Children of about eight and up want a radio-controlled robot that drives about the room, fires soft darts and reacts when it is hit. Our range lacks a remote-control dart-blaster robot. It should look like an armoured figure holding its blaster. The blaster must come off without tools. The figure should then be movable by hand from behind the blaster toward the middle of its base, and its arms should stay where they are put.

The robot talks, lights its face and takes orders from a 2.4 GHz handset, which is a separate project. It will be picked up by any part that offers a hold. A jammed dart must be reachable without tools, but no firing part may be driven while a finger can get at it through the opening this leaves. The battery may be reached only with a tool, and the fasteners must stay with their cover.

The maker is a toy moulder with hand assembly lines. A mould may have three side actions at most. Assemblers have screwdrivers, small presses, glue and soldering irons.

| Subject | Target or limit |
|---|---|
| Volume | 100,000 a year |
| Size, blaster on, arms down | 220 wide, 260 deep, 300 mm high at most |
| Mass without darts | 900 g at most |
| Driving | 0.4 m/s within half a second; turns on the spot |
| Floor | smooth, indoors; single joints 0.5 mm high |
| Stability | stands when tilted 10° any way, blaster on or off |
| Darts | ten, foam, 12.7 mm across, 56 mm long, 1 g each |
| Firing | at least 1.5 darts a second, at 8 m/s |
| Dart energy | 0.2 J at most |
| Supply | 3.7 V rechargeable; 15 minutes at a mean 6 W |
| Charging | 5 V, micro-USB B lead |
| Standards | EN 71-1, EN 62115 |

## Design

**What the floor and the child ask**

I size for the full 900 g, which is 8.8 N. Reaching 0.4 m/s in half a second takes 0.9 × 0.8 = 0.7 N. Rolling at a coefficient of 0.05 takes another 0.4 N, so the tyres must push with about 1.2 N. The motors' rotors, speeded up by the gears, may ask for another 0.5 N. The other hard cases are a tilt with the blaster off and a child lifting the whole robot by the muzzle.

**Staying upright with the blaster off**

The figure stands behind the blaster, so its mass lies far back. With the blaster off I estimate the mass centre at 30 mm behind the axle and 110 mm up. Two driven wheels with one roller in front would simply fall over backward. A balancing robot would spend cell and motors on standing still. I use two driven wheels, a roller 46.5 mm ahead and another 63 mm behind.

Straight back it stands to atan((63 − 30)/110) = 17°. The worst direction is diagonal, over the line from a tyre to the rear roller. That line passes 21 mm from the mass centre, which gives 11°.

Four supports on a rigid base would lift the tyres at a floor joint. The front roller therefore has 0.8 mm of vertical play, and the robot nods by atan(0.8/46.5) = 1° when it brakes. The rollers are smooth acetal because they must slide sideways in a turn. With the blaster off the rear one carries 2.5 N, so at a friction of 0.3 it resists with 0.05 N m. The wheels turn the robot with 0.09 N m.

**Wheel drives**

Each 68 mm wheel has a 130-size brushed motor. Two gear stages of 4:1 would give 0.0007 × 16 × 0.81 / 0.034 = 0.27 N a wheel, too little. A third stage of 3.8:1 makes 60.8:1 and 0.031 N m, or 0.9 N a wheel. The current limit of 0.8 A allows 0.061 N m. At 70% of the motor's free speed the robot runs at 0.53 m/s.

The gears have module 0.5. Acetal and nylon alternate along the train, so every mesh pairs unlike plastics. The last mesh carries 0.061/0.0095 = 6.4 N on teeth 4 mm wide, some 11 MPa at the small pinion's roots. Both trains lie in one case that is split through the shafts, so everything is laid in from above. The 3 mm steel axles run in the moulded case, and tongues of the deck stand on the outer bearings and pass the robot's weight into them.

**Throwing and feeding darts**

A spring piston is the obvious rival. A dart at 8 m/s holds 0.032 J. At 20% efficiency the spring must store 0.16 J, and over 21 mm that peaks at 15 N. A crank of 10.5 mm throw needs up to 0.65 × 15 × 0.0105 = 0.10 N m to draw it. The feed drive below has 0.042 N m rated and 0.109 N m at its limit, which leaves next to nothing for a sticking dart or a weak cell.

I use two flywheels of 25 mm on their motors' shafts, 34 mm apart. Their gap of 9 mm squeezes the dart by 3.7 mm. The rims run at 17 m/s unloaded, or 19.3 m/s on a full cell at 4.2 V, so with motors of nominal speed no dart can leave with more than 0.5 × 0.001 × 19.3² = 0.19 J.

Ten darts in a straight upright clip would reach 121 mm above the bore and hide the face. A drum with its chambers on a 50 mm circle is 76 mm across and leaves the head in view. A fifth motor, geared 83.2:1, turns a crank of 10.5 mm throw at 1.8 turns a second. The crank drives a pusher into the chamber from behind, with 4 N at rated torque. A peg on the pusher runs between ramps on the drum's spindle: the end of the return stroke turns the drum 19°, and the next stroke completes the 36° and locks it. One motor thus feeds and indexes in step.

The drum sits on a tapered key against a sprung centre. Turned by hand, it slips there and spares the ramps. To clear a jam, the child folds the sight back, pushes the drum forward off its key and lifts it out. This opens a way to the flywheels, so a switch feels the drum's band, and without the drum the controller keeps flywheels and feed off.

**Letting go of the blaster**

The blaster slides onto a stepped T-rail, narrow in front and wide behind, and comes free after 12 mm. A full-length rail would need some 50 mm of travel. A sprung plunger of 5.7 N in a 40° notch holds with 5.7 × tan 40° = 4.8 N before friction, against 2.5 N of blaster hanging nose down. Five sprung pins carry power and one sense line. They also push the blaster off its rail, with a force that must still be taken from their data sheet and added to the 2.5 N.

For the figure I weigh a hip hinge against a slide. A hinge that brings the shoulders 42 mm forward, at 121 mm above the hip, leaves the figure leaning by 20°. Two rails keep it upright. A push at the chest acts 111 mm above them; with friction of 0.3, a hip bearing 49 mm long would jam, since 2 × 0.3 × 111/49 exceeds 1. Runners lengthen it to 75 mm, which brings the figure down to 0.89. For a push at the head, 158 mm up, it would still be 2 × 0.3 × 158/75 = 1.3, so the rails are acetal instead of ABS, and the plunger on them is nylon.

Shoulders and forearms turn on flanged pegs trapped between half shells, each with an O-ring for friction.

**Shells, boards and wires**

At 100,000 a year every plastic piece is injection moulded. The shells are ABS with 1.5 mm walls, drafted, with bosses that enter wells at the seams. Most moulds open in one line. Tub and muzzle need one slide each, the sight one side pin and the grip frame three. The tyres are TPE, stretched on, and the face lens is PC. Only axles and springs are metal pieces of our own.

I buy the motors, a 0.5 Ah pouch cell, speaker, vibration switch, slide switch, micro-USB socket, pins, O-rings and tapping screws. The drives' limits add up to 2 × 0.8 + 1 + 1.33 = 3.9 A, under the cell's 5 A but barely under the 4 A of its plugs and fuse. Controller, lamps and speaker come on top, so the controller must cap the sum, or plugs and fuse must grow. On each board every kind of lead has its own number of ways, so unlike plugs cannot be exchanged. The wires to the torso pass a slot in the deck that the hip always covers, with slack for the slide.

**Putting it together**

Pinions, wheels and axle gears are pressed on at the bench. Gearbox, motors and main board go into the tub from above. The torso closes over rails, head and arms, then its rails are screwed to the deck and the deck to the tub. The blaster is built separately and slid on last. For service, the cell lies behind a floor door with two captive screws.

**Check against the brief**

- Volume: met in method; every moulding suits it.
- Armoured figure holding its blaster: met; the fists close round the grips when the forearms are turned in.
- Size: met, 200 × 231 × 264 mm. Arms swung outward are wider.
- Mass: to be weighed. My sum of the parts is some 800 g, under the 900 g allowed.
- Driving: met by calculation, 0.53 m/s, with 1.8 N rated and 3.6 N at the current limit, where some 1.7 N is needed. It turns on the spot with 0.09 N m against 0.05 N m.
- Floor: met for single 0.5 mm joints. A step or the foot of a ramp strands it, because the front roller has only 0.8 mm of play and nothing is sprung.
- Stability: 11° at worst from estimated masses, with the blaster off; to be tested. With it on, even if its 2.5 N acted 54 mm ahead of the axle, the line from a tyre to the front roller would pass 37 mm from the mass centre: some 17° at 120 mm up.
- Darts: met, ten.
- Firing: rate met, 1.8 a second. I expect about 10 m/s; to be tested.
- Dart energy: I expect 0.05 J at 10 m/s. The ceiling of 0.19 J holds for motors of nominal speed, and one 4% faster could in theory pass 0.2 J; to be tested.
- Supply: 0.5 × 3.7 × 60/6 = 18.5 minutes nominal. The 15 minutes take 81% of the cell's charge at 1.6 A; to be tested.
- Charging: a micro-USB socket stands on the main board's rear edge, behind an opening for the plug. A charging chip on the same board, set to 0.24 A, is not modelled; to be tested.
- Blaster off without tools: met; with the hands clear of the grips, 5.7 × tan(40° + atan 0.2) = 7 N frees the plunger.
- Jam clearing without tools: works while the pusher is parked behind the drum, though a dart caught half out of its chamber must bend to let the drum go; to be tested. A jam that stalls the pusher inside a chamber locks the drum in. The feed motor therefore has a full bridge, and after a stall the controller draws the pusher back with at least 0.109/0.0105 = 10 N, the same force that its motor had on the way in. The sense line returns through the feed's wire, which is live meanwhile, so the controller reads it in the pauses between pulses. Whether every such jam lets go is to be tested.
- Figure moved by hand: works with a push at the hip. On ABS rails friction would take 89% of a push at the chest, so freeing the hip's own sprung plunger would need 5.7 × tan(40° + atan 0.3)/0.11 = 79 N. On the acetal rails, at a friction of 0.2 that is still to be measured, it takes 2 × 0.2 × 111/75 = 59%, and the plunger needs 5.7 × tan(40° + atan 0.2)/0.41 = 17 N. For the head the value is 2 × 0.2 × 158/75 = 0.84. It slides, though freeing the plunger from there still takes 5.7 × tan(40° + atan 0.2)/0.16 = 44 N; to be tested. If children can't manage that, the rail's notch must become flatter.
- Lifting by any part: missed. Hung from the muzzle, the rest of the robot pulls on the blaster's plunger with 5.3 N, besides the push of the pins, against 4.8 N before friction. A catch released by thumb must lock the blaster to its rail; it costs one more piece. Its place within a child's reach, and its hold when the robot is jerked, have to be worked out.
- Arms that stay put: to be tested.
- Battery access: only with a screwdriver, so met. The door's 1.8 mm holes hold back the screws' 2.2 mm threads; what pull they stand is to be tested.
- Talking, lit face, reaction to hits, handset's orders: speaker and vibration switch are provided; lamps, radio and controller belong on the boards but are not modelled; to be tested.
- Finger safety: missed. The drum switch cuts the drive, but with the drum out a finger can press it. The switch must sit in a groove too narrow for a finger, where a thin rim on the drum presses it. That puts it deeper, where the flywheels' wires run, so its seat, the rim and the way of the wires have to be worked out together. The flywheels would coast, so the controller brakes their motors, in pulses within the drive's 1.33 A. Their run-down, and a thin finger down the 14 mm bore, are to be tested.
- EN 71-1 and EN 62115: to be tested.

Other weak spots: the two wheel-motor plugs are alike, and swapping them mixes up the steering but harms nothing. The flywheels have only their motors' bushes as bearings. The blaster's elevation is fixed at 15°.

The model that follows has neither the blaster's catch nor the groove and rim for the drum switch, and both hold up release.

design.py (build123d, millimetres) builds the pieces and their assembly, and ends with product, the parts list, where each made piece names the folder of its shop programs. Its other words: bodies: what moves as one, the first standing still; joins: how the copies of a body hold; joints: a tree, each at 0 in the pose drawn; holds_by: the pair that keeps a setting, or hand, or load; stops: copies that meet at the end of a range; loops: pins that close a linkage; couples: gears, screws, belts and cables; followers: pushed along until they touch; rolls: how it runs on the floor; springs: their two ends; cables: drawn only; order: each copy with the way it comes from, and how far; show: about six seconds of the product at work; along: threaded on before the wire is fixed; pushed: stays until it is moved on; yearly: how many are made in a year; spec: the ratings, loads, sizes and flows of such a product; drives: what moves each axis; tools: tool points with their payload. Part 1 of 4:

FILE: design.py
"""Radio-controlled dart-blaster robot: a two-wheel base, a sliding upper body and a clip-on flywheel dart module."""

import functools
import itertools
import math

from build123d import *


# Mouldings and their screws
WALL, RIB, DRAFT, SLIGHT, PLAY = 1.5, 1.2, 1, 0.6, 0.2
BOSS_D, PILOT_D, CLEAR_D, WELL_D = 5.3, 2.1, 2.9, 5.4  # for 2.6 tapping screws
SMALL_BOSS_D, SMALL_PILOT_D, SMALL_CLEAR_D = 4.6, 1.8, 2.5  # for 2.2 tapping screws
SPIGOT, SEAT = 1.5, 3.3  # a boss enters its well by SPIGOT; the screw's head lies SEAT behind the seam
PILOT_DEPTH = 18
BOARD_T = 1.6

# Base: origin on the floor under the wheels' axis. Facet tables give the corners of the +x half.
WHEEL_R, FLOOR_Z, SEAM_Z, DECK_Z, BASE_X, BASE_REAR = 34, 7, 52, 62, 40.5, 53
BASE_RIM = [(29.5, -46.4), (BASE_X, -42.2), (BASE_X, BASE_REAR)]
TUB_FACETS = [(24, -45.9, FLOOR_Z), (31, -10, FLOOR_Z), (31, 52.2, FLOOR_Z), (29.5, -46.05, 20), (39.9, -41, 21), (39.9, 52.4, 18), *((x, y, SEAM_Z) for x, y in BASE_RIM)]
# The prow: each cheek is a parallelogram from its tip; tub and deck meet along the cheeks' upper edges
PROW_TIP, CHEEK_TOP, CHEEK_FOOT = (14, -56, SEAM_Z), (23.5, -52, 63), (18, -50, 39.5)
CHEEK_HEEL = tuple(top + foot - tip for tip, top, foot in zip(PROW_TIP, CHEEK_TOP, CHEEK_FOOT))
JOWL_FACETS = [PROW_TIP, CHEEK_TOP, CHEEK_FOOT, CHEEK_HEEL, (19.5, -45, 35.5), (19.5, -40, 35.5), (29, -40, 48)]
BONNET_FACETS = [PROW_TIP, CHEEK_TOP, (18.5, -43, 66.5), (30, -44, 62.5), (17, -36, 66), (24, -35, 61), (30.3, -44.3, SEAM_Z), (24.3, -34.7, SEAM_Z)]
CHIN_FACETS = [(23.5, -57.5, FLOOR_Z), (24, -58, 10), (29.2, -48.3, 20.5), (29.2, -45, 20.5), (23.8, -45, FLOOR_Z)]
CHIN_POCKETS = [(7.2, 12, -49.3, 16), (10.4, 22.7, -47.2, 18.8)]  # from and to x, rear wall, height
APRON, APRON_Y = [(21.5, 30), (22.5, 29), (25.5, 24), (28, 23), (28, 19.5)], -47.6  # raised plate over the chin
SWITCH_Z, KNOB_Z, SWITCH_WALL_Y, SWITCH_TRAVEL, SWITCH_Y = 44.3, 42.3, -48.5, 2, -42.2
SWITCH_RECESS = [(11.5, 49.5), (15.3, 37.5)]
PLATEAU_FACETS = [(22.2, -42, 57), (22.2, -6.8, 57), (22, -41.8, DECK_Z - 0.3), (22, -7, DECK_Z - 0.3), (17, -41.5, 66), (15, -9, 63.5)]
GUARD_X, GUARD_R, GUARD_CROWN_X, GUARD_ROLL, GUARD_END = 40.7, 54, 42, 24.5, 61  # mudguard: inner face, radius; from where and by what radius it rolls over to its outer edge
GUARD_TAIL, GUARD_SWEEP, GUARD_BLEND = 43, 21.5, 16  # where it ends on the inner face, and at what angle; radius of the blends at its front and tail
COWL_AT, COWL_R, COWL_Z, COWL_REAR, COWL_SWEEP = (8, 57), 105.5, 65.5, -35.5, 5  # one curve in plan runs from the prow to each mudguard's tip
DECK_SCREWS = [(s * x, y) for s in (1, -1) for x, y in ((31.5, -14), (30, 41))]
ROLLER_Y, ROLLER_R, ROLLER_W, ROLLER_STUB = -46.5, 6.5, 10, 2.4
ROLLER_FLOAT = 0.8  # the front roller's play in its slots: the tyres bear on an uneven floor, and the robot nods by 1 degree at most
TAIL_Y, TAIL_T, KEEPER_SCREW = 63, 3, (7, 17.5)  # the rear roller keeps it upright to 17 degrees with the module off
BAY_Y, BAY_L, BAY_W, BAY_H, DOOR_SCREW_X = 16.5, 44, 43, 8, 26.5  # battery bay
CAPTIVE_L, CAPTIVE_NECK, CAPTIVE_NECK_D = 11, 6.5, 1.5  # the door's screws stay in it: their threads don't pass back through its holes
CELL_SIZE, CELL_X, CELL_Y, CELL_ROOM, BAY_SOCKET = (37, 25, 6), -1.7, 9.3, 0.5, (-3, 30.7)
TYRE_X, TYRE_W, TYRE_SEAT_R, RIM_R, WHEEL_X = 46, 5, 31.5, 33.3, 43.3
TYRE_STRETCH = 0.7  # the tyre is moulded small and grips its seat
CAP_X, DISH_R, DISH_X, CAP_SEAT_X = 61, 15.5, 59.3, 56.6
AXLE_D, AXLE_FROM, AXLE_TO, AXLE_CHAMFER, KNURL_L, AXLE_TUBE_D = 3, 9.5, 48.5, 0.3, 5.5, 6.2
BOARD_Z, BOARD_X, BOARD_FRONT, BOARD_REAR, BOARD_SCREWS = 46.5, 25, -44.6, 50.5, [(21.2, -10), (-21.2, -10)]

# Greased gears of module 0.5; along a shaft, sizes count from the middle of the wheel gearbox
MODULE, SHIFT, BACKLASH, PIN_D = 0.5, 0.3, 0.12, 2
MOTOR_TEETH, FIRST_TEETH, SECOND_TEETH, PINION_TEETH, AXLE_TEETH, CRANK_TEETH = 8, 32, 40, 10, 38, 52
FIRST_SPAN, SECOND_SPAN = MODULE * (MOTOR_TEETH + FIRST_TEETH) / 2, MODULE * (PINION_TEETH + SECOND_TEETH) / 2
AXLE_SPAN, CRANK_SPAN = MODULE * (PINION_TEETH + AXLE_TEETH) / 2, MODULE * (PINION_TEETH + CRANK_TEETH) / 2
SECOND_Y, FIRST_Y, MOTOR_Y = -AXLE_SPAN, -AXLE_SPAN - SECOND_SPAN, -AXLE_SPAN - SECOND_SPAN - FIRST_SPAN
GEAR_FROM, STAGES, GEAR_TO, MOTOR_X = 1, [(1.3, 4), (4.7, 7.7), (8.3, 12.3)], 15.3, 9.5
GEARBOX_SCREWS, GEARBOX_DOWELS = [(s * 22, y) for s in (1, -1) for y in (-20.5, 8.4)], [(s * 23.4, -15.2) for s in (1, -1)]
MOTOR_D, MOTOR_FLATS, MOTOR_L, MOTOR_CAP, MOTOR_TABS, MOTOR_SHAFT_L, MOTOR_BOSS, MOTOR_BOSS_H = 20.1, 15.1, 25, 5, 3, 9, 6.1, 1.6  # 130 size
SHAFT_END = MOTOR_X - MOTOR_SHAFT_L

# Upper body: origin on the floor under its seam, which lies BODY_Y behind the wheels
BODY_Y, BODY_TRAVEL, HIP_Z, HIP_FRONT, HIP_BACK = 69, 42, 64, -31, 18
RAIL_X, RAIL_TOP, RAIL_HEAD, RAIL_NECK, RAIL_T, RAIL_FRONT, RAIL_SCREWS = 32.5, 75, 9, 5, 7, -34, [-21, 22]
RAIL_ROUND, RAIL_WAIST, RAIL_OVERHANG = 3, 71.5, 9  # radius of the bar's shoulders; its parting line; how far its round end stands out from the web
RUNNER_L = 26  # the hip's runners make its bearing 75 long, so a push at the chest doesn't cock it
SKIRT_FACETS = [(39.8, 0, HIP_Z), (39.3, HIP_FRONT, HIP_Z + 0.4), (39.5, HIP_BACK, HIP_Z + 0.4), (39.8, 0, 84), (39.3, HIP_FRONT, 83), (39.5, HIP_BACK, 83)]
HIP_FACETS = [(40.6, 0, 76.5), (40.2, HIP_FRONT, 77), (40.3, HIP_BACK, 77), (40.6, 0, 100), (40.2, HIP_FRONT, 94), (40.3, HIP_BACK, 100), (30, -22, 110), (34, 0, 113), (33, HIP_BACK, 112)]
# Each hip pad sweeps out and up from the hip's front corner; of two entries, the first is the front half's
PAD_X, PAD_ROOT_X, PAD_FOOT, PAD_TOP, PAD_TAIL_R = 46, 40.3, 89, 116.5, 6
PAD_PLANS = [[(PAD_X, 0), (44, -15), (39.3, -30)], [(PAD_X, 0), (45.4, 9), (44, HIP_BACK)]]
PAD_SWEEP = [[(-30, 94.5), (-19, 100.5), (-9, 104)], [(-9, 104), (-5.3, 107), (-3.3, 112)]]
HAUNCH_AT, HAUNCH_R, HAUNCH_BOWS = (30, 108), 12.5, (24, 17)  # the round bulge over each pad
WAIST_FACETS = [(29, 0, 105), (24, -19, 106), (26, 15, 106), (32.5, 0, 146), (26, -18, 146), (29, 16, 146), (30, 0, 165), (24, -19, 164), (27, 16, 164)]
BOW_Y, BOW_Z, BOW_PLAN_R, BOW_R, BOW_ROLL_R, BOW_ROLL_FROM = -32, 183, 150, 70, 9, 12.5  # the chest's front: its foremost point, radii in plan and in height; the roll at its top, and the angle where that starts
BELLY, PLATE_RISE = [(16, 147), (24, 153), (35.8, 170.5), (35.8, 205.3)], 1.2
BREASTPLATE, NECKLINE_Z, NECKLINE_R = [(12, 149.5), (21.3, 154.5), (20.3, 173), (19.5, 181.5), (33, 203.3)], 199, 130
SIDE_PLATES = [[(21.4, 181), (22, 174.4), (34.8, 174.4), (34.8, 202.6)], [(22, 172.6), (34.8, 172.6), (34.8, 171), (23, 154.5)]]
RIBS_FACETS = [(33, 0, 150), (28, -20, 154), (28, 18, 153), (41, 0, 158), (53, 0, 170), (48, -14, 171), (48, 15, 171), (35, -24, 167), (53, 0, 182), (36, -24, 182), (36, 21, 182), (36, 21, 167)]
CHEST_FACETS = [(44, 0, 168), (35, -27, 176), (35, 23, 170), (55, 0, 177), (54.5, -22.5, 184), (54.5, 20, 181), (55, 0, 206.2), (54.5, -22.5, 205.7), (35, -27, 199.3), (52, 20, 205.8), (35, 23, 203)]
COLLAR_AT, COLLAR_R, COLLAR_TILT, COLLAR_EDGE = (0, 16.5, 218.7), 50, 15, 3  # a ring round the neck, tilted forward
NECK_Z, NECK_FLAT, NECK_SWEEP = 206.5, 22, 11  # the hollow in which the head stands
YOKE_FACETS = [(35.5, 0, 197), (36, -24, 197.5), (36.3, 14, 197.5), (53.4, -24, 197.5), (53, 14, 197.5), (36.5, 16, 203.5), (53, 16, 203.5), (36.5, 0, 213), (37, -24, 212.5), (43, 0, 226.5), (43.5, -24, 226), (43.5, 16, 226),
               (54, 0, 226.5), (53.4, -24, 226), (53, 16, 226), (54, 0, 197)]
YOKE_BOW_AT, YOKE_BOW_R, YOKE_R = (36, 196), 58.5, 29  # its top is round about the shoulder's axis, so the armour swings over it
YOKE_CORE = [(34, 200), (42, 200), (42, 208.6), (34, 208.6)]  # cores out the web between collar and yoke
CHEST_BARS, BAR_RISE = [[(36.3, 195.3), (53.8, 201.3), (53.8, 205), (36.3, 199)], [(36.3, 177.2), (53.8, 184.4), (53.8, 188.2), (36.3, 181)]], 1.4
CHEST_VENT, CHEST_SLOT = [(39.5, 183.6), (52, 188.8), (52, 199.4), (39.5, 195.1)], [(43, 190.2), (48, 192), (48, 193.4), (43, 191.6)]
TORSO_SCREWS = [(s * x, z) for s in (1, -1) for x, z in ((18, 100), (19, 140), (34, 174), (46.5, 214))]
BULKHEADS, ARMOUR_LUG, GUSSET_Y = [108, 160], (56.3, 81.7, 223.5), 9
SPEAKER_Z, SPEAKER_Y, SPEAKER_D, SPEAKER_H, SPEAKER_SCREW_X, CLAMP_Y = 186.5, 20.5, 28, 5, 18.5, 15.2
HIT_Y, HIT_Z, HIT_D, HIT_L = -30.5, 188, 4.5, 11  # hit switch
PLUNGER_D, PLUNGER_L, PLUNGER_FLANGE, PLUNGER_T, STEM_D, STEM_OUT = 3.6, 5, 6.6, 1.6, 3.4, 2  # detents: each is guided at its nose and by its stem
NOTCH, NOSE_R, NOSE_SLOPE = 1, 0.45, math.tan(math.radians(40))
SPRING_D, SPRING_WIRE, SPRING_L, SPRING_FREE, SPRING_COILS = 5, 0.5, 13, 19.5, 8  # 5.7 N as fitted, so a detent lets go at some 7 N with a friction of 0.2
HEAD_Z, NECK_X, NECK_Y = 206.8, 9, 8
JAW_FACETS = [(23, 0, HEAD_Z), (22.5, -19, 207.3), (22.5, 15, 207.3), (15.5, -22, 207.4), (0, -25.5, 207.4), (17, 19, 207.4), (23, 0, 238), (21.5, -18.5, 236), (22.5, 15, 236), (15.5, -22, 236), (0, -25.5, 236), (17, 19, 236)]
CROWN_Z, CROWN_ARC = 214, [(34.5, 0), (33.3, 13), (27.5, 21.8)]  # the dome turns about x: its axis; radius and x of its outline
CROWN_FACETS = [(24, 0, 230), (21, -19, 231), (0, -25, 231), (22, 14.5, 231), (16.5, 18.5, 231), (24, 0, 252), (21, -19, 251), (0, -25, 251), (22, 14.5, 251), (16.5, 18.5, 251)]
BROW_FACETS = [(0, -26.3, 233.5), (5.5, -25.3, 234), (7, -25.3, 236.6), (18.5, -19.5, 238.5), (0, -26.3, 236.5), (0, -17, 242.3), (14, -16, 241.3), (18.5, -16, 238), (6, -16, 233)]
EAR_FACETS = [(20, 0, 207.5), (20, -19.5, 208), (20, 16, 208), (26.5, 0, 210), (26, -15.5, 211.5), (26, 13, 211), (26.5, 0, 236.5), (26, -14.5, 231), (26, -8, 235.5), (26, 13, 233), (20, 0, 241), (20, -17, 235), (20, 16, 237)]
HORN = [(12, 245), (12, 250.3), (21.5, 249), (25, 241), (25, 232), (20, 232)]
FACE = [(6, 230.5), (14.3, 233.3), (14.3, 225), (11.5, 220), (7.5, 211)]
VISOR = [(5.5, 232.4), (17.5, 234.6), (17.5, 225), (14.8, 223.8), (14.8, 209)]  # the recess between brow and cheek guards
FACE_Y, FACE_SLOPE, FACE_BOARD_Y, FACE_SCREWS, HELMET_SCREWS = -25.5, 3.5 / 15.5, -14, [(16, 213), (-16, 213)], [(10, 239), (-10, 239)]
ARMOUR_X, ARMOUR_Y, ARMOUR_SCREWS, ARMOUR_SEAMS = 51.5, 24, [(62.5, 218), (75.5, 218), (63.5, 244)], (1.6, 1.6, 0)
ARMOUR_ROWS = [(0, 264, (80, 256), 98), (9, 263.3, (79.3, 255.3), 96.3), (17, 261, (77, 253), 91.6), (ARMOUR_Y, 254.5, (73, 247), 85.5)]  # from the seam, top, crown, outer end
ARMOUR_EAVES, ARMOUR_UNDER = 230.5, 225.5
ARMOUR_SKIRT = [(62, 0, 190), (62, 24, 190), (100, 0, 190), (99.3, 17, 190), (98.5, 24, 190), (99.5, 0, 212), (97, 17, 211), (93.5, 24, 211), (87.4, 24, 226), (93.5, 0, 236), (87, 17, 236), (81, 24, 236), (62, 0, 236), (62, 24, 236)]
ARMOUR_HEM, ARMOUR_NOTCH = 197, [(0, 190), (15, 190), (14, 203), (9.5, 204.5), (7, 211), (0, 211.5)]
ARMOUR_VENTS = [(224.4, 94.2, 90.8), (217.4, 96, 93.6)]  # z; x of the floor at its rear and front
ARMOUR_BLOCK = [(58, 0, 212), (58, 21, 213), (44.8, 0, 212), (46, 13, 213), (50, 19.5, 213), (43, 0, 242), (43.7, 13, 240.5), (47.5, 19, 241.5), (52, 0, 251), (53, 21, 247), (58, 0, 251), (58, 21, 247)]
BLADE = [(53, 253.8), (62, 252), (72.5, 246.5), (81, 237), (87, 226), (92.5, 212), (97, 197.3), (91.5, 197.3), (72.5, 217), (70.5, 225), (52.5, 233.5)]
ARMOUR_PLATE = [(53.8, 225.5), (55, 213), (59, 197), (68, 177), (73, 174), (89, 179), (86.3, 198), (70, 214), (66, 225.5)]
SHOULDER_Z, SHOULDER_X, ELBOW_X, ELBOW_Z, ELBOW_R = 196, 55, 77, 138, 16.5
PEG_D, PEG_BORE, GROOVE_D, GROOVE_W, FLANGE_D, FLANGE_END, LUG_R, LUG_W, STOP_T, SADDLE = 14, 5.4, 11.7, 2, 16.6, 6.3, 12, 8, 2.8, 8.5  # friction pegs
SHOULDER_RANGE, SWIVEL_RANGE = (-90, 30), (-14, 30)
UPPER_ARM_FACETS = [(55.8, 0, 191), (55.8, 0, 180), (68.6, 0, 155.2), (84, 0, 155.2), (84, 0, 191), (59.8, 11, 190), (59.8, 11, 181), (77, 11, 190), (77, 11, 181), (71.4, 7.7, 155.9), (80, 7.7, 155.9)]
ARM_PLATE_CONE, SHOULDER_R, SHOULDER_FACE = [(74.5, 193, 12.5), (79.6, 154, 8.3)], 13, 85.5  # the round plate on its outside: x, z and radius at each end
ARM_PLATE, ARM_STRAP = [(72.5, 183), (78.5, 155.7), (84, 155.7), (89.5, 162), (89.5, 192.5)], [(74.9, 171), (92, 174.5), (92, 181), (73.6, 177)]
UPPER_ARM_SCREWS, FOREARM_SCREWS = [(74, SHOULDER_Z), (74, 172)], [(0, 130), (-38, ELBOW_Z)]
BARREL_ROWS = [(-50, 17.5, 13.5, 19.5), (-33, 20.5, 16.5, 21.5), (-18, 18.5, 15.5, 20), (-2, 11.5, 11.5, 14.5)]  # y, reach inward and outward, half height
CUFF_Y, CUFF_R, FOREARM_PANEL = -49, 1.2, [(-40, 124), (-24, 123), (-16, 129), (-13.5, 138), (-16, 148), (-22, 154), (-40, 152.5)]
FIST_Z, FIST_H, FINGERS, KNUCKLE_SEAM = 126, 25, 4, [(85.1, -72.8), (86.5, -74.2), (86.5, -71.4)]
FIST_PLAN = [(62.5, -83.3), (ELBOW_X, -83.8), (79.9, -83.7), (85.5, -74), (87.5, -56), (87.5, -44), (62, -44), (61, -57.5), (73, -58), (73, -77.3), (62.5, -78)]
THUMB_X, THUMB = (68.5, 60), [(-57, 150), (-57, 161), (-55.5, 165), (-51.5, 165), (-50, 158), (-50, 150)]

# Dart module: origin on the bore at the drum's front, y back along the bore
BORE_AT, BORE_RISE = (0, -54, 118), 15
CHAMBERS, PITCH_R, CHAMBER_D, TUBE_R, DRUM_L, BAND_R, BAND_L, TOOTH_R, SLOT_FROM, SLOT_W = 10, 25, 12.5, 8.2, 54, 33.5, 21, 38, 38, 4.5
TOOTH_FROM, TOOTH_BOW, TOOTH_BOW_X = 8, 30, -4  # each saw tooth is a curved ramp: where it starts on the band; the radius of its back, and how far aside that is centred
TRAY_SEAM, TRAY_X, TRAY_REAR, KEEL_Z, KEEL_X, HOUSING_REAR = -7, 33.5, 65, -37, 12.5, -3
TRAY_FRONT, CORNER_R, FRONT_SEAM_X = -35, 8, 23.5
TRAY_FRONT_FACETS = [(TRAY_X, TRAY_FRONT, TRAY_SEAM), (TRAY_X, 28, TRAY_SEAM), (31.6, -34, -26), (31.6, 7, -26), (32.15, 16, -20.5)]
TRAY_REAR_FACETS = [(TRAY_X, 0, TRAY_SEAM), (TRAY_X, TRAY_REAR, TRAY_SEAM), (32.15, 1, -20.5), (32.15, TRAY_REAR - 1, -20.5)]
BELLY_PAN_FACETS = [(26, -30, -19), (26.5, TRAY_REAR - 0.9, -19), (24, -28, -25.5), (24.5, 10, -28), (24.5, 33, -32), (24.5, TRAY_REAR - 1.8, -32)]
KEEL_FACETS = [(KEEL_X + 0.3, 13, -24), (KEEL_X + 0.3, 60, -24), (KEEL_X, 15, KEEL_Z), (KEEL_X, 59.5, KEEL_Z)]
TOWER_FACETS = [(TRAY_X, TRAY_FRONT, TRAY_SEAM), (TRAY_X, HOUSING_REAR, TRAY_SEAM), (31.2, -34, 19.5), (31.2, HOUSING_REAR - 0.3, 19.5)]
HOOD_FACETS = [(31, -33.7, 15), (31, HOUSING_REAR - 0.6, 15), (29.3, -32.5, 33.7), (29.3, HOUSING_REAR - 0.9, 33.7)]
HOOD_NOTCH, TRAY_SLOTS = (6.6, 7.8, -34, -32.1), [(6.5, -18.5), (17, -3)]
RIM_END, RIM_TOP = 54.6, -2.5
RIM_FACETS = [(TRAY_X, -20, TRAY_SEAM), (TRAY_X, RIM_END, TRAY_SEAM), (32.8, -19, RIM_TOP), (32.8, RIM_END - 0.1, RIM_TOP)]
COLLAR_Y, TROUGH_R, TROUGH_END = -40, 38.5, 33
COLLAR_UPPER = [(20.5, COLLAR_Y, TRAY_SEAM), (19.8, COLLAR_Y + 0.3, 9), (9, COLLAR_Y + 0.4, 18.5), (24, -30, TRAY_SEAM), (23, -30.3, 11), (12, -30.4, 19.3)]  # the muzzle's seat
COLLAR_LOWER = [(20.5, COLLAR_Y, TRAY_SEAM), (10, COLLAR_Y + 0.3, -22), (24, -30, TRAY_SEAM), (13, -30.3, -25)]
MODULE_SCREWS = [(s * 28, y) for s in (1, -1) for y in (4, 28)]
FLYWHEEL_X, FLYWHEEL_Y, FLYWHEEL_D, FLYWHEEL_H, CAGE_Z, MOTOR_CAP_D, MOTOR_CAP_Z = 17, -17.8, 25, 9.6, 7, 19, 37
CAGE_SCREWS, CAGE_POSTS = [(28.3, -7.3), (-28.3, -7.3)], [(26.6, -29.6), (-26.6, -29.6)]
TIE_L, TIE_SEAT, TIE_BOSS_D, TIE_WELL_D = 22, -9.5, 4.4, 4.5  # a long screw goes up each post and through the cage, and ties the housing's front to the tray
DRUM_SWITCH_Y, DRUM_SWITCH_TILT = 2.4, 18  # the drum's band holds this switch closed; with the drum out, the module's motors stay off
CRADLE_RIBS, CRADLE_HALF, CRADLE_WINDOW = [(4, 5.5, -14.6), (13.3, 14.5, -11.3)], 4.2, (2.5, 17.6, -2.8, 7)  # under the switch: from and to x, top; half their length; their window in the trough
LINER_BORE, LINER_FRONT, LINER_REAR, MUZZLE_Y, MUZZLE_HOLE = 14, -68, -32.5, -81, 19
MUZZLE_FACETS = [(0, MUZZLE_Y, 16.7), (10, MUZZLE_Y + 0.2, 16.5), (15.5, MUZZLE_Y + 0.3, 9), (15.5, MUZZLE_Y + 0.3, -9), (9, MUZZLE_Y + 0.2, -15.5), (0, MUZZLE_Y, -15.7), (0, -75, -24.7), (5, -75, -24.5),
                 (0, -40.2, 17.7), (10, -40.4, 17.5), (16.3, -40.5, 10), (16.3, -40.5, -10), (7, -40.4, -25), (0, -40.2, -25.2)]
MUZZLE_FIN = [(-80.5, 16), (-68, 33), (-40.4, 33), (-40.4, 16)]
FIN_CAP, MUZZLE_BAND, MUZZLE_STEP = (-69.5, -40.4, 31.8, 33), (-44.5, -40.8, -30, -11), (-66, -46, -14, -12.9)
MUZZLE_SPINE = [[(-81.5, 9), (-80, 9), (-80, 16.3), (-81.5, 16.3)], [(-81.5, -9), (-81.5, -15.9), (-75.3, -25.3), (-44, -26), (-44, -24), (-74.5, -24), (-80, -15), (-80, -9)]]
FIN_WINDOWS = [[(-54, 29), (-45, 29), (-45, 25.5), (-56.5, 25.5)], [(-57.5, 24), (-45, 24), (-45, 19), (-61, 19)]]
MUZZLE_WINDOWS = [[(-82, 6), (-76, 6), (-74, 2.7), (-58, 2.7), (-58, -1.2), (-74, -1.2), (-76, -4.5), (-82, -4.5)], [(-77.5, -12), (-71, -12), (-65, -16), (-61, -21.5), (-71.5, -21.5), (-76.5, -16.5)]]
POST_FRONT, POST_REAR, SOCKET_FRONT, SOCKET_REAR, SOCKET_TOP, SOCKET_NECK, SOCKET_HEAD = -38.8, -1, 26, 77, -31.3, 8, 10.6  # T-rail under the module
LIP_L, LIP_RAMP, HEEL_NECK, HEEL_HEAD, HEEL_PAD = 12, (5, 1.7), 15.6, 18.8, 21.5  # it grips at a narrow toe and a wide heel, and both let go after LIP_L
SOCKET_SCREWS, SOCKET_KEYS, KEY_X = [(0, 37), (11, 70.5), (-11, 70.5)], [(33.4, 45.8), (63, 75.3)], 6.4
LATCH_Y, CONTACTS, CONTACT_Z, CONTACT_PITCH, CONTACT_BOARD_X, CONTACT_BOARD_Y = 50.5, 5, -33.6, 2.54, 10.8, 23.4
FRAME_AT, RING_R, RING_W, RING_T, EAR_X, EAR_Y = 57.3, 37, 4.7, 6, 31, 67  # grip frame: its place on the bore, and EAR_Y that of its ears; the rest counts from its centre, in the base's directions
GRIP_X, GRIP_REAR, GRIP_FRONT, GRIP_Z = (47, 57), 2.5, -9.8, (-19, -13.3, -6.3, 25.7, 29.7, 38.7)  # heel, foot, post, flange, cap
SIGHT_AT, SIGHT_D, SIGHT_H, SIGHT_T, SIGHT_RIM, SIGHT_BAR, SIGHT_BOX, SIGHT_TONGUE = (0, 8, 164.5), 41, 31, 4.5, 2, 1.6, 20, 12
SIGHT_PIVOT, SIGHT_KNUCKLE, SIGHT_FOLD, SIGHT_PIN_L = (17.8, -6.5), 2.9, 35, 20  # it folds back out of the drum's way; the pivot counts from SIGHT_AT
LUG_BORE, KNUCKLE_BORE, SIGHT_GAP = PIN_D - 0.05, PIN_D + 0.3, SIGHT_TONGUE / 2 + 0.25  # the pin is pressed into the lugs
SIGHT_RING, RING_SEAT_D, RING_SEAT_X = (1.8, 1), 3.6, SIGHT_TONGUE / 2 - 1.2  # an O-ring, squeezed between knuckle and pin, keeps the sight where it is set

# Feed, in the module's frame
CRANK_AT, CRANK_R, CRANK_PIN_D = (72.5, -2), 10.5, 3
PARKED = -70  # from the rear dead centre: the home switch closes at -93 and the brake stops the crank here; the nose stays behind the drum from -78 to 78
FEED_MOTOR_AT, FEED_X, PIN_FOOT, SHORT_FOOT = (48, -20), -GEAR_TO, -19.5, -19.9  # the motor's face keeps the short pin in its hole
INDEX_PEG_D, INDEX_PEG_TAPER = 2.7, 8  # the pusher's peg tapers, so the ramps bear on it close to its root
PUSHER_L, PUSHER_H, PUSHER_X = 20.5, 9, (-2.65, 2)  # the nose is taller than a dart's bore, and brings the dart's head 3 into the flywheels' grip
PUSHER_PLAY, TONGUE, HOME_CAM = 0.15, (4.5, 1.5), [(-7.2, -3.9), (-7.2, -6.9), (3, -6.9), (5.3, -5.5), (5.3, -3.9)]
CASE_FRONT, CASE_REAR, CASE_BOTTOM, CASE_DISC_R = 55.3, 90, -30.5, 34.5
CASE_FACETS = [(0, CASE_FRONT, CASE_BOTTOM), (21, 55.6, -30.2), (0, 79, CASE_BOTTOM), (21, 78.7, -30.2), (0, 87, -29), (21, 86.7, -28.7), (0, CASE_REAR, -24.3), (21, 89.7, -24), (0, CASE_REAR, 42), (14, 89.8, 39), (21, 89.7, 25),
               (0, CASE_FRONT, 56.5), (14, 55.5, 53), (21, 55.6, 47)]
FAN_FACETS = [(14, 55.5, 50), (28, 55.7, 39), (31.5, 55.75, 25), (28, 55.7, 11), (14, 55.5, -3), (14, 85, 32), (19, 85, 25), (14, 85, 12)]
FOOT_FACETS = [(0, 36, CASE_BOTTOM), (21, 36.3, -30.2), (0, 36, -9.6), (21, 36.3, -9.9), (0, 66, CASE_BOTTOM), (21, 66, -30.2), (0, 66, -9.6), (21, 66, -9.9)]
CASE_SCREWS, CASE_LUGS, CASE_LUG_Z, HOME_AT = [(64, 45), (82.6, -22.6)], [40, 48], -11.8, (78.3, -12.6)
CORE_R, FLUTE_R, FLUTE_FROM, CROWN_Y = 10.3, 13, 58.5, 84.6
KEY_R, KEY_L, KEY_TAPER = 5.2, 2.4, 20  # the sprung centre seats the drum on this key without play; above 0.1 N m it rides up and slips two chambers
# Unrolled at RAMP_R: the crown turns the drum 19 degrees, twice as far as the tip of the next rib
RAMP_R, FLUTE_RIB, CROWN_TOOTH = 11.65, [(1.2, 58), (1.4, 78), (2, 78.85), (5.92, 74.95), (6.12, 58)], [(-1.6, 79.3), (4, 84.9), (-2.1, 84.9), (-2, 79.8)]


# Features that all mouldings share

def point(axis, a, b, h):
    """a and b across the axis, in the order x, y, z; h along it."""
    return Vector(*{"x": (h, a, b), "y": (a, h, b), "z": (a, b, h)}[axis])


def rect(a0, a1, b0, b1):
    return [(a0, b0), (a1, b0), (a1, b1), (a0, b1)]


def both(half):
    """A symmetric outline from its +x half."""
    return [*half, *((-a, b) for a, b in reversed(half) if a)]


def polar(r, angle, about=(0, 0)):
    return about[0] + r * math.cos(math.radians(angle)), about[1] + r * math.sin(math.radians(angle))


def inset(outline, by):
    """The outline with every side moved inward."""
    corners = [complex(*p) for p in outline]
    turn = math.copysign(1, sum((p.conjugate() * q).imag for p, q in zip(corners, corners[1:] + corners[:1])))
    normals = [1j * turn * (q - p) / abs(q - p) for p, q in zip(corners, corners[1:] + corners[:1])]
    moved = [p + by * (m + n) / (1 + (m.conjugate() * n).real) for p, m, n in zip(corners, normals[-1:] + normals, normals)]
    return [(p.real, p.imag) for p in moved]


def sewn(outlines):
    solid = Solid(Shell([Face(Wire.make_polygon(o)) for o in outlines]))
    return solid if solid.volume > 0 else Solid(solid.wrapped.Reversed())


def slab(axis, outline, start, end, draft=SLIGHT):
    """A drafted extrusion: the outline lies at start and shrinks toward end; a negative draft lets it grow."""
    low, high = ([point(axis, *p, h) for p in o] for o, h in ((outline, start), (inset(outline, abs(end - start) * math.tan(math.radians(draft))), end)))
    return sewn([low, high, *([low[k - 1], low[k], high[k], high[k - 1]] for k in range(len(low)))])


def traced(profile, place):
    """A closed outline through corners, each put in space by place; a list of three corners in it is an arc."""
    runs = [[place(*p) for p in (item if isinstance(item, list) else [item])] for item in profile]
    lines = [Edge.make_line(a[-1], b[0]) for a, b in zip(runs, runs[1:] + runs[:1]) if (a[-1] - b[0]).length > 1e-6]
    return Wire([Edge.make_three_point_arc(*run) for run in runs if len(run) == 3] + lines)


def turned(axis, at, profile):
    """A revolve of corners and arcs (radius, height)."""
    return Solid.revolve(Face(traced(profile, lambda r, h: point(axis, at[0] + r, at[1], h))), 360, Axis(point(axis, *at, 0), point(axis, 0, 0, 1)))


def prism(axis, profile, start, end):
    """A straight extrusion of corners and arcs."""
    return Solid.extrude(Face(traced(profile, lambda a, b: point(axis, a, b, start))), point(axis, 0, 0, end - start))


def arc(r, start, end, about):
    return [polar(r, angle, about) for angle in (start, (start + end) / 2, end)]


def peg(axis, at, d, start, end, draft=SLIGHT):
    """A drafted pin or hole: d at start, slimmer toward end; a negative draft lets it grow."""
    return turned(axis, at, [(0, start), (d / 2, start), (d / 2 - abs(end - start) * math.tan(math.radians(draft)), end), (0, end)])


def hole(axis, at, d, start, end, lead=0.3, draft=0):
    """A hole with a lead-in at start."""
    way, foot = math.copysign(1, end - start), d / 2 - abs(end - start) * math.tan(math.radians(draft))
    return turned(axis, at, [*([(0, start - way), (d / 2 + lead, start - way), (d / 2 + lead, start), (d / 2, start + way * lead)] if lead else [(0, start), (d / 2, start)]), (foot, end), (0, end)])


def cored(axis, at, d, start, end):
    """A deep hole, drafted for its core pin."""
    return hole(axis, at, d, start, end, draft=SLIGHT)


def faceted(corners, wall=0, across="x", open_at=None):
    """The convex armour shape over these corners and their mirror image across x or y; with wall, the room inside it, which breaks out through the face that looks along open_at."""
    flip = {"x": (-1, 1, 1), "y": (1, -1, 1), "": (1, 1, 1)}[across]
    spots = sorted({*corners, *(tuple(s * v for s, v in zip(flip, c)) for c in corners)})
    dot = lambda u, v: u[0] * v[0] + u[1] * v[1] + u[2] * v[2]
    planes = {}
    for a, b, c in itertools.combinations(spots, 3):
        u, v = [q - p for p, q in zip(a, b)], [q - p for p, q in zip(a, c)]
        n = (u[1] * v[2] - u[2] * v[1], u[2] * v[0] - u[0] * v[2], u[0] * v[1] - u[1] * v[0])
        for size in (math.hypot(*n), -math.hypot(*n)) if math.hypot(*n) > 1e-6 else ():
            normal = tuple(k / size for k in n)
            if all(dot(normal, p) < dot(normal, a) + 1e-7 for p in spots):
                planes[tuple(round(k, 6) + 0 for k in normal)] = normal, dot(normal, a) - (-2 if wall and open_at and dot(normal, open_at) > 0.999 else wall)
    faces = []
    for normal, reach in planes.values():
        sheet = Plane(Vector(normal) * reach, z_dir=normal)
        outline = [tuple(sheet.from_local_coords(p)) for p in rect(-600, 600, -600, 600)]
        for other, limit in planes.values():
            over = [dot(other, p) - limit for p in outline] if other is not normal else [-1] * len(outline)
            kept = []
            for k, p in enumerate(outline):
                if (over[k - 1] < 0) != (over[k] < 0):
                    kept.append(tuple(i + (j - i) * over[k - 1] / (over[k - 1] - over[k]) for i, j in zip(outline[k - 1], p)))
                kept += [p] * (over[k] < 0)
            outline = kept
        outline = [p for k, p in enumerate(outline) if math.dist(p, outline[k - 1]) > 1e-6]
        faces += [outline] * (len(outline) > 2)
    return sewn(faces)


def seam_half(corners, side, wall, across="x"):
    """The part of an armour shape that lies in front of its seam or behind it."""
    return faceted([c for c in corners if c[1] * side >= 0], wall, across, open_at=(0, -side, 0))


def united(*solids):
    return solids[0].fuse(*solids[1:]).solid()


def pair(*solids):
    """The solids and their mirror images across x."""
    return [s for solid in solids for s in (solid, solid.mirror(Plane.YZ))]


def within(body, *solids):
    """What lies inside the body of these ribs and bosses."""
    return [s for solid in solids for s in solid.intersect(body).solids()]


def beside(axis, level, side):
    """All that lies on one side of a seam."""
    return slab(axis, rect(-400, 400, -400, 400), level, level + side * 400, 0)


def boss(axis, at, seam, side, reach=45):
    """A screw boss that stands in the half on that side of the seam, and enters the other half's well."""
    return peg(axis, at, BOSS_D, seam - side * SPIGOT, seam + side * reach, -SLIGHT)


def pilot(axis, at, seam, side, depth=PILOT_DEPTH):
    return cored(axis, at, PILOT_D, seam - side * SPIGOT, seam + side * (depth - SPIGOT))


def well(axis, at, seam, side, reach=55):
    """The tube down which a screw reaches the seam."""
    return peg(axis, at, WELL_D + 2.6, seam, seam + side * reach, -SLIGHT)


def well_bore(axis, at, seam, side, reach=55):
    steps = [(0, -1), (BOSS_D / 2 + 0.4, -1), (BOSS_D / 2 + 0.4, 0), (BOSS_D / 2 + 0.1, 0.3), (BOSS_D / 2 + 0.1, SPIGOT), (CLEAR_D / 2, SPIGOT), (CLEAR_D / 2, SEAT), (WELL_D / 2, SEAT), (WELL_D / 2 + reach / 95, reach), (0, reach)]
    return turned(axis, at, [(r, seam + side * h) for r, h in steps])


def gear(teeth, shift, start, end):
    """Involute teeth along z, the first one on +x. Pinions are shifted out and wheels in."""
    pitch, pressure = MODULE * teeth / 2, math.radians(20)
    base, root, tip = pitch * math.cos(pressure), pitch - MODULE * (1.25 - shift), pitch + MODULE * (0.85 + shift)
    involute = lambda r: math.tan(a := math.acos(min(base / r, 1))) - a
    half = lambda r: math.degrees((MODULE * (math.pi / 2 + 2 * shift * math.tan(pressure)) - BACKLASH / 2) / (2 * pitch) + involute(pitch) - involute(r))
    radii = (root, (max(root, base) + pitch) / 2 if shift > 0 else (root + tip) / 2, tip)
    flanks = [[Vector(*polar(r, 360 * k / teeth + side * half(r)), start) for r in radii[::-side]] for k in range(teeth) for side in (-1, 1)]
    edges = [e for flank, after in zip(flanks, flanks[1:] + flanks[:1]) for e in (Edge.make_three_point_arc(*flank), Edge.make_line(flank[-1], after[0]))]
    return Solid.extrude(Face(Wire(edges)), (0, 0, end - start))


MODULE_AT = Pos(*BORE_AT) * Rot(-BORE_RISE, 0, 0)
BODY_AT = Pos(0, BODY_Y, 0)


def in_base(x, y, z):
    """A point of the module, in the base's frame."""
    return tuple((MODULE_AT * Pos(x, y, z)).position)


def ramp(y, level):
    """The height at y of a plane that lies level in the module."""
    return BORE_AT[2] + level / math.cos(math.radians(BORE_RISE)) - (y - BORE_AT[1]) * math.tan(math.radians(BORE_RISE))


# Skins: each gives the outer body, or with a wall the room inside it

def seam_teeth():
    """The seam's outline over the cheeks, as seen from the front."""
    share = (CHEEK_TOP[2] - SEAM_Z) / (CHEEK_TOP[2] - CHEEK_HEEL[2])
    return [PROW_TIP, CHEEK_TOP, tuple(top + share * (heel - top) for top, heel in zip(CHEEK_TOP, CHEEK_HEEL))]


@functools.cache
def below_seam():
    return united(beside("z", SEAM_Z, -1), *pair(slab("y", [(x, z) for x, _, z in seam_teeth()], -44, -60, 0)))


@functools.cache
def tub_skin(wall=0):
    raised = [(x + (70 - z) / 90, y - (70 - z) / 90, 70) for x, y, z in (PROW_TIP, CHEEK_TOP, CHEEK_HEEL, JOWL_FACETS[-1])]
    return united(faceted(TUB_FACETS, wall, open_at=(0, 0, 1)), faceted(JOWL_FACETS + raised, wall))


@functools.cache
def tub_outside():
    """The tub with its prow, chin and apron, and the recess for the switch."""
    front = united(tub_skin(), faceted(CHIN_FACETS), slab("y", inset(both(APRON), -0.5), -45.5, APRON_Y, 15)) & below_seam()
    return front.cut(slab("y", both(SWITCH_RECESS), SWITCH_WALL_Y, -58, -3)).solid()


@functools.cache
def deck_skin(wall=0):
    top = [(x - 0.2, y + (4 if y < 0 else -0.2), DECK_Z) for x, y in BASE_RIM]
    post = [(x, y, ramp(y, KEEL_Z - PLAY)) for x, y in ((10, POST_FRONT), (10, POST_REAR))] + [(10.4, POST_FRONT - 0.4, DECK_Z - 4), (10.4, POST_REAR + 0.3, DECK_Z - 4)]
    heel = [corner for y, way in ((POST_REAR - 3, -1), (in_base(0, SOCKET_REAR, KEEL_Z)[1], 1)) for corner in ((HEEL_PAD, y, ramp(y, KEEL_Z - PLAY)), (HEEL_PAD + 0.2, y + way * 0.2, DECK_Z - 4))]
    bonnet = [*BONNET_FACETS, *((x + 0.2, y - 0.2, SEAM_Z) if z > SEAM_Z + 1 else (x, y, SEAM_Z) for x, y, z in seam_teeth()[1:])]
    rim = [(x, y + 0.5 * (y < 0), SEAM_Z) for x, y in BASE_RIM]
    return united(*(faceted(f, wall, open_at=(0, 0, -1)) for f in (rim + top, bonnet)), *(faceted(f, wall) for f in (PLATEAU_FACETS, post, heel)))


@functools.cache
def guard_body(wall=0):
    """The arch over a wheel, run on to the prow, with its front and its tail blended into the crown."""
    turn = math.degrees(math.asin((GUARD_END - GUARD_CROWN_X) / GUARD_ROLL)) + 9 * bool(wall)
    roll = arc(GUARD_ROLL - wall, 0, turn, (GUARD_R - GUARD_ROLL, GUARD_CROWN_X))
    crown = turned("x", (0, WHEEL_R), [(0, 20), (GUARD_R - wall, 20), roll, (0, roll[2][1] + 0.5 * bool(wall))]).rotate(Axis((0, 0, WHEEL_R), (1, 0, 0)), -90)
    tail = Pos(GUARD_X, GUARD_TAIL, 0) * Rot(0, 0, -GUARD_SWEEP) * slab("z", rect(-90, 90, -150, -wall), SEAM_Z - 8, 95, DRAFT)
    body = (crown & peg("z", COWL_AT, 2 * (COWL_R - wall), SEAM_Z - 8, 95, DRAFT) & tail).solid()
    corners = [edge for edge in body.edges() if edge.center().Z > 55 and abs(edge.center().Y) > 30 and abs(edge.tangent_at().X) > 0.7 and edge.length > 8]
    return body.fillet(GUARD_BLEND - wall, corners)

@functools.cache
def mudguard():
    """It is open below and to the outside. In front it sweeps down into the cowl, which joins it to the prow."""
    sweep = arc(COWL_SWEEP, -90, 0, (GUARD_X - COWL_SWEEP + 0.05, COWL_Z + COWL_SWEEP))
    cowl = prism("y", [(5, 40), (5, COWL_Z), sweep, (45, sweep[2][1]), (45, 40)], -70, -30) & slab("z", rect(0, 50, -80, COWL_REAR), SEAM_Z - 9, 95, 3)
    valley = slab("z", rect(10, GUARD_X - 0.48, -60, 60), SEAM_Z - 9, 95, -DRAFT).cut(cowl)
    hem = slab("y", [(10, SEAM_Z), (GUARD_CROWN_X + 0.5, SEAM_Z), (70, 67), (70, 30), (10, 30)], -60, 60, 0)
    return guard_body().cut(valley, hem, peg("x", (0, WHEEL_R), 87, GUARD_END - 1.5, GUARD_END + 1, 0)).solid()


def guard_room():
    """Under the mudguard, and inside the cowl."""
    rooms = slab("z", rect(GUARD_X + WALL - 0.3, 70, -60, 60), SEAM_Z - 1, 95, DRAFT), slab("z", rect(21, BASE_X - WALL - 0.1, -60, COWL_REAR - 2.5), SEAM_Z - 1, COWL_Z - WALL, DRAFT)
    return within(guard_body(WALL), *rooms)


@functools.cache
def chest_bow(wall=0):
    """The chest's front; with a negative wall, the face of a plate that stands on it."""
    centre = (BOW_PLAN_R - BOW_R, BOW_Z)
    bow, roll = arc(BOW_R - wall, -36, BOW_ROLL_FROM, centre), arc(BOW_ROLL_R - wall, BOW_ROLL_FROM, 70, polar(BOW_R - BOW_ROLL_R, BOW_ROLL_FROM, centre))
    top = polar(30, 160, roll[2])
    return turned("z", (0, BOW_Y + BOW_PLAN_R), [(0, bow[0][1]), bow, roll, top, (0, top[1])])


def breastplate(wall=0):
    neckline = peg("y", (0, NECKLINE_Z + NECKLINE_R), 2 * (NECKLINE_R + wall), -10, -40, -DRAFT)
    return (slab("y", inset(both(BREASTPLATE), wall), -15, -36, DRAFT) & chest_bow(wall - PLATE_RISE)).cut(neckline).solid()


def collar(side, wall=0):
    r, edge = COLLAR_R - wall, COLLAR_EDGE - wall
    ring = Pos(*COLLAR_AT) * Rot(COLLAR_TILT, 0, 0) * turned("z", (0, 0), [(0, wall - 13), (r, wall - 13), arc(edge, 0, 90, (r - edge, -COLLAR_EDGE)), (0, -wall)]).rotate(Axis.Z, 90)

    def hollow(y):
        sweep = arc(NECK_SWEEP + wall + abs(y) * math.tan(math.radians(SLIGHT)), -90, 0, (NECK_FLAT, NECK_Z + NECK_SWEEP))
        return traced([sweep, [(-x, z) for x, z in sweep[::-1]]], lambda x, z: Vector(x, y, z))
    front = (ring & beside("y", 0, -1)).cut(Solid.make_loft([hollow(0), hollow(-40)], ruled=True))
    return (front if side < 0 else front.mirror(Plane.XZ) & beside("y", 22 - wall, -1)).solid()


def yoke(side, wall=0):
    block = seam_half(YOKE_FACETS, side, wall, "") & peg("x", (-side * 0.3, SHOULDER_Z), 2 * (YOKE_R - wall), 30, 60, 0)
    return (block if side > 0 else block & peg("x", YOKE_BOW_AT, 2 * (YOKE_BOW_R - wall), 30, 60, 0)).solid()


def hip_pad(side, wall=0):
    """A swept plate with a lip that arches up from its root, and the bulge over it."""
    plan, bow = [(x - wall, y) for x, y in PAD_PLANS[side > 0]], HAUNCH_BOWS[side > 0]
    if side < 0:
        rise, crest = [[(y + wall * (0.4 if y < -7 else 0.9), z - wall * (1.05 if y < -7 else 0.5)) for y, z in run] for run in PAD_SWEEP]
        outline = [(rise[0][0], 80), rise, crest, (crest[2][0] + 0.8, PAD_TOP - wall - 0.1)]
    else:
        outline = [(HIP_BACK - wall, 80), arc(PAD_TAIL_R - wall, 0, 89, (HIP_BACK - PAD_TAIL_R, PAD_TOP - PAD_TAIL_R - 0.2))]
    lip = slab("y", inset([(PAD_ROOT_X - 10, PAD_FOOT - 10), (PAD_ROOT_X + 12, PAD_FOOT + 12), (PAD_ROOT_X + 12, 125), (PAD_ROOT_X - 10, 125)], wall), 0, side * 35)
    plate = prism("z", [(25, 0), plan, (25, plan[2][1])], 70, 130) & prism("x", [(0, PAD_TOP - wall), (0, 80), *outline], 20, 50) & lip
    ogive = arc(bow - wall, 0, side * math.degrees(math.acos((bow - HAUNCH_R + 1) / (bow - wall))), (HAUNCH_R - bow, -side * bow / 60))
    haunch = turned("y", HAUNCH_AT, [(0, ogive[0][1]), ogive, (0, ogive[2][1])]).rotate(Axis((HAUNCH_AT[0], 0, HAUNCH_AT[1]), (0, 1, 0)), 135)
    return plate.solid(), (haunch & beside("y", 0, side)).solid()


@functools.cache
def torso_skin(side, wall=0):
    middle = [seam_half(f, side, wall) for f in (SKIRT_FACETS, HIP_FACETS, WAIST_FACETS, RIBS_FACETS, CHEST_FACETS)]
    if side < 0:
        middle += [(slab("y", inset(both(BELLY), wall), -5, -36) & chest_bow(wall)).solid(), breastplate(wall)]
    return united(*middle, collar(side, wall), *pair(yoke(side, wall), *hip_pad(side, wall)))


@functools.cache
def helmet_skin(side, wall=0):
    (r0, _), (r1, x1), (r2, x2) = CROWN_ARC
    bow = [(r0 - wall - 0.1, 5), (r1 - wall, x1 - wall / 3), (r2 - wall / 2, x2 - wall)]
    dome = turned("x", (0, CROWN_Z), [(0, wall - x2 - 0.6), [(r, -x) for r, x in bow[::-1]], bow, (0, x2 + 0.6 - wall)])
    return united(seam_half(JAW_FACETS, side, wall), seam_half(EAR_FACETS, side, wall), (dome & seam_half(CROWN_FACETS, side, wall)).solid())


@functools.cache
def armour_skin(wall=0):
    """The back half of the left shoulder armour; the front half is its mirror image."""
    def section(y, top, crown, end):
        y, x = min(y, ARMOUR_Y - wall), ARMOUR_X + wall + y / 40
        slope, eaves = 1 + 0.4 * (y > 20), ARMOUR_EAVES + wall + y / 40
        bow = [Vector(x, y, top - wall * slope), Vector(crown[0] - 0.6 * wall * slope, y, crown[1] - 0.85 * wall * slope), Vector(end - 1.4 * wall * slope, y, eaves)]
        rest = [bow[2], Vector(68, y, eaves), Vector(68, y, 222 + wall), Vector(x, y, 222 + wall), bow[0]]
        return Wire([Edge.make_three_point_arc(*bow), *(Edge.make_line(p, q) for p, q in zip(rest, rest[1:]))])
    sections = [section(*row) for row in ARMOUR_ROWS]
    lumps = [faceted(f, wall, across="y") & beside("y", 0, 1) for f in (ARMOUR_SKIRT, ARMOUR_BLOCK)]
    return united(Solid.make_loft(sections[:3]), Solid.make_loft(sections[2:], ruled=True), *lumps)


def arm_cone(wall=0):
    (x0, z0, r0), (x1, z1, r1) = ARM_PLATE_CONE
    axis = Vector(x1 - x0, 0, z1 - z0)
    return Solid.make_cone(r0 - wall, r1 - wall, axis.length + 3, Plane((x0, 0, z0), x_dir=(axis.Z, 0, -axis.X), z_dir=axis))


@functools.cache
def upper_arm_skin(side, wall=0):
    """A faceted wedge from the shoulder's disc down to the elbow, with a round plate on its outside."""
    x0, x1, r = SHOULDER_X + 0.5 + wall, SHOULDER_FACE - wall, SHOULDER_R - wall
    disc = turned("x", (0, SHOULDER_Z), [(0, x0), (2, x0), (r - 3, x0 + 0.2), (r, x0 + 4), arc(4 - wall, 0, 88, (r - 4 + wall, x1 - 4.3 + wall)), (1.2, x1), (0, x1)])
    plate = arm_cone(wall) & slab("y", inset(ARM_PLATE, wall), 0, side * 14, DRAFT)
    return united(faceted(UPPER_ARM_FACETS, wall, "y"), disc, plate.solid())


@functools.cache
def forearm_skin(wall=0):
    def section(y, inward, outward, half):
        ends = [Vector(ELBOW_X, y, ELBOW_Z + s * (half - wall)) for s in (1, -1)]
        return Wire([Edge.make_bezier(ends[0], *(p + Vector(4 / 3 * reach, 0, z) for p, z in zip(ends, (-0.5, 0.5))), ends[1]) for reach in (wall - inward, outward - wall)])
    r, reach = ELBOW_R - wall, 13.5 - wall
    elbow = turned("x", (0, ELBOW_Z), [(0, ELBOW_X - reach), (r - 2.5, ELBOW_X - reach), (r - 0.3, ELBOW_X - reach + 2.5), (r, ELBOW_X), (r - 0.3, ELBOW_X + reach - 2.5), (r - 2.5, ELBOW_X + reach), (0, ELBOW_X + reach)])
    cuff = slab("z", [(50, CUFF_Y + wall + 0.3), (ELBOW_X, CUFF_Y + wall), (104, CUFF_Y + wall + 0.3), (104, 9), (50, 9)], 100, 170, 0)
    barrel = (Solid.make_loft([section(*row) for row in BARREL_ROWS]) & cuff).solid()
    return united(barrel if wall else barrel.fillet(CUFF_R, [edge for edge in barrel.edges() if edge.center().Y < CUFF_Y + 1 and edge.geom_type != GeomType.LINE]), elbow)


@functools.cache
def fist_skin(wall=0):
    """Four fingers curled round the grip's room."""
    plan, lean = inset(FIST_PLAN, wall), 0.4  # knuckles and finger tips lean in for draft
    height = [(60, FIST_Z + wall + lean), (ELBOW_X, FIST_Z + wall), (90, FIST_Z + wall + lean), (90, FIST_Z + FIST_H - wall - lean), (ELBOW_X, FIST_Z + FIST_H - wall), (60, FIST_Z + FIST_H - wall - lean)]
    return (slab("z", plan, FIST_Z - 1, FIST_Z + FIST_H + 1, 0) & slab("y", height, -90, -40, 0)).solid()


def round_nosed(corners, wall, open_at=None):
    """An armour shape of the module, with its two upright front edges blended."""
    body = faceted(corners, wall, open_at=open_at)
    return body.fillet(CORNER_R - wall, [edge for edge in body.edges() if edge.center().Y < -25 and abs(edge.tangent_at().Z) > 0.9])


def front_seam(corners):
    """The V-groove beside each blend, which leans with the shape's front."""
    (_, y0, z0), _, (_, y1, z1) = corners[:3]
    ends = [(y0 + (y1 - y0) * share, z0 + (z1 - z0) * share) for share in (-0.03, 1.03)]
    return pair(faceted([(FRONT_SEAM_X + x, y + depth, z) for y, z in ends for x, depth in ((0, 0.4), (-0.7, -0.1), (0.7, -0.1))], across=""))


@functools.cache
def tray_skin(wall=0):
    rear = [faceted(f, wall, open_at=(0, 0, 1)) for f in (TRAY_REAR_FACETS, BELLY_PAN_FACETS, COLLAR_LOWER)]
    return united(round_nosed(TRAY_FRONT_FACETS, wall, (0, 0, 1)), *rear, faceted(KEEL_FACETS, wall))


@functools.cache
def housing_skin(wall=0):
    seat = faceted(COLLAR_UPPER, wall, open_at=(0, 0, -1))
    r, top = MOTOR_CAP_D / 2 - wall * 0.85, MOTOR_CAP_Z - wall * 0.9
    caps = [turned("z", (s * FLYWHEEL_X, FLYWHEEL_Y), [(0, 30), (r + 0.2, 30), (r, top - 1.6 + wall * 0.6), (r - 1, top - 0.5 + wall * 0.2), (r - 1.5, top), (0, top)]) for s in (1, -1)]
    channel = faceted([(14, -28.3, 28), (14, -20, 28), (13.5, -27.6, 36.2), (13.5, -20.5, 36.2)], wall)  # the motors' wires lie in it
    return united(round_nosed(TOWER_FACETS, wall, (0, 0, -1)), round_nosed(HOOD_FACETS, wall), faceted(RIM_FACETS, wall, open_at=(0, 0, -1)), seat, *caps, channel)


@functools.cache
def case_skin(wall=0):
    return united(*(faceted(f, wall) for f in (CASE_FACETS, FAN_FACETS, FOOT_FACETS)))


# Base

KEEPER_SCREWS = [(s * KEEPER_SCREW[0], y) for y in (ROLLER_Y + KEEPER_SCREW[1], TAIL_Y - KEEPER_SCREW[1]) for s in (1, -1)]
DOOR_SCREWS = [(DOOR_SCREW_X, BAY_Y), (-DOOR_SCREW_X, BAY_Y)]
LEAD_HOLE, HARNESS_Y = rect(-13.5, -5.5, BAY_SOCKET[1] - 5.8, BAY_SOCKET[1] + 5.8), 41.6
GEARBOX_FLANGE, SHOE_PAD, ROLLER_ROOM = 1.3, 2.6, ROLLER_W / 2 + 0.4


def roller_pocket(wall=0):
    """Room for the front roller, which also cores the chin; with a wall, the hood over it."""
    r, high = ROLLER_R + 0.6, ROLLER_R + 3.5
    return faceted([(ROLLER_ROOM + 0.15 * low, ROLLER_Y + s * reach, z) for s in (1, -1) for low, reach, z in ((1, r + 0.1, FLOOR_Z - 1), (0.5, r, high + 3), (0, 3, high + r))], -wall)


def stub_slot(y, low, high):
    """The slot in which a roller's stub axles run."""
    r = ROLLER_STUB / 2 + 0.15
    return slab("x", [(y - r, low + 0.6), (y - 0.75, low), (y + 0.75, low), (y + r, low + 0.6), (y + r, high - 0.6), (y + 0.75, high), (y - 0.75, high), (y - r, high - 0.6)], -8.7, 8.7, 0)


def tail_cheek():
    """One of the two gussets that carry the rear roller."""
    side = [(BASE_REAR - 1.5, FLOOR_Z), (TAIL_Y + 4, FLOOR_Z), (TAIL_Y + 3.9, FLOOR_Z + 4), (BASE_REAR + 2, 27), (BASE_REAR + 0.6, SEAM_Z), (BASE_REAR - 0.7, SEAM_Z)]
    return slab("x", side, 0, 12, 0) & slab("z", rect(ROLLER_ROOM, ROLLER_ROOM + TAIL_T, 45, 75), FLOOR_Z, SEAM_Z, -SLIGHT)


def chin_pocket(x0, x1, rear, top):
    """Cores the chin from below."""
    return faceted([(x + way * lean, y, z) for x, way in ((x0, 1), (x1, -1)) for lean, y, z in ((0, -56.2, 6), (0.1, -56, 9.6), (0.3, rear - 0.2, top), (0, rear, 6))], across="")
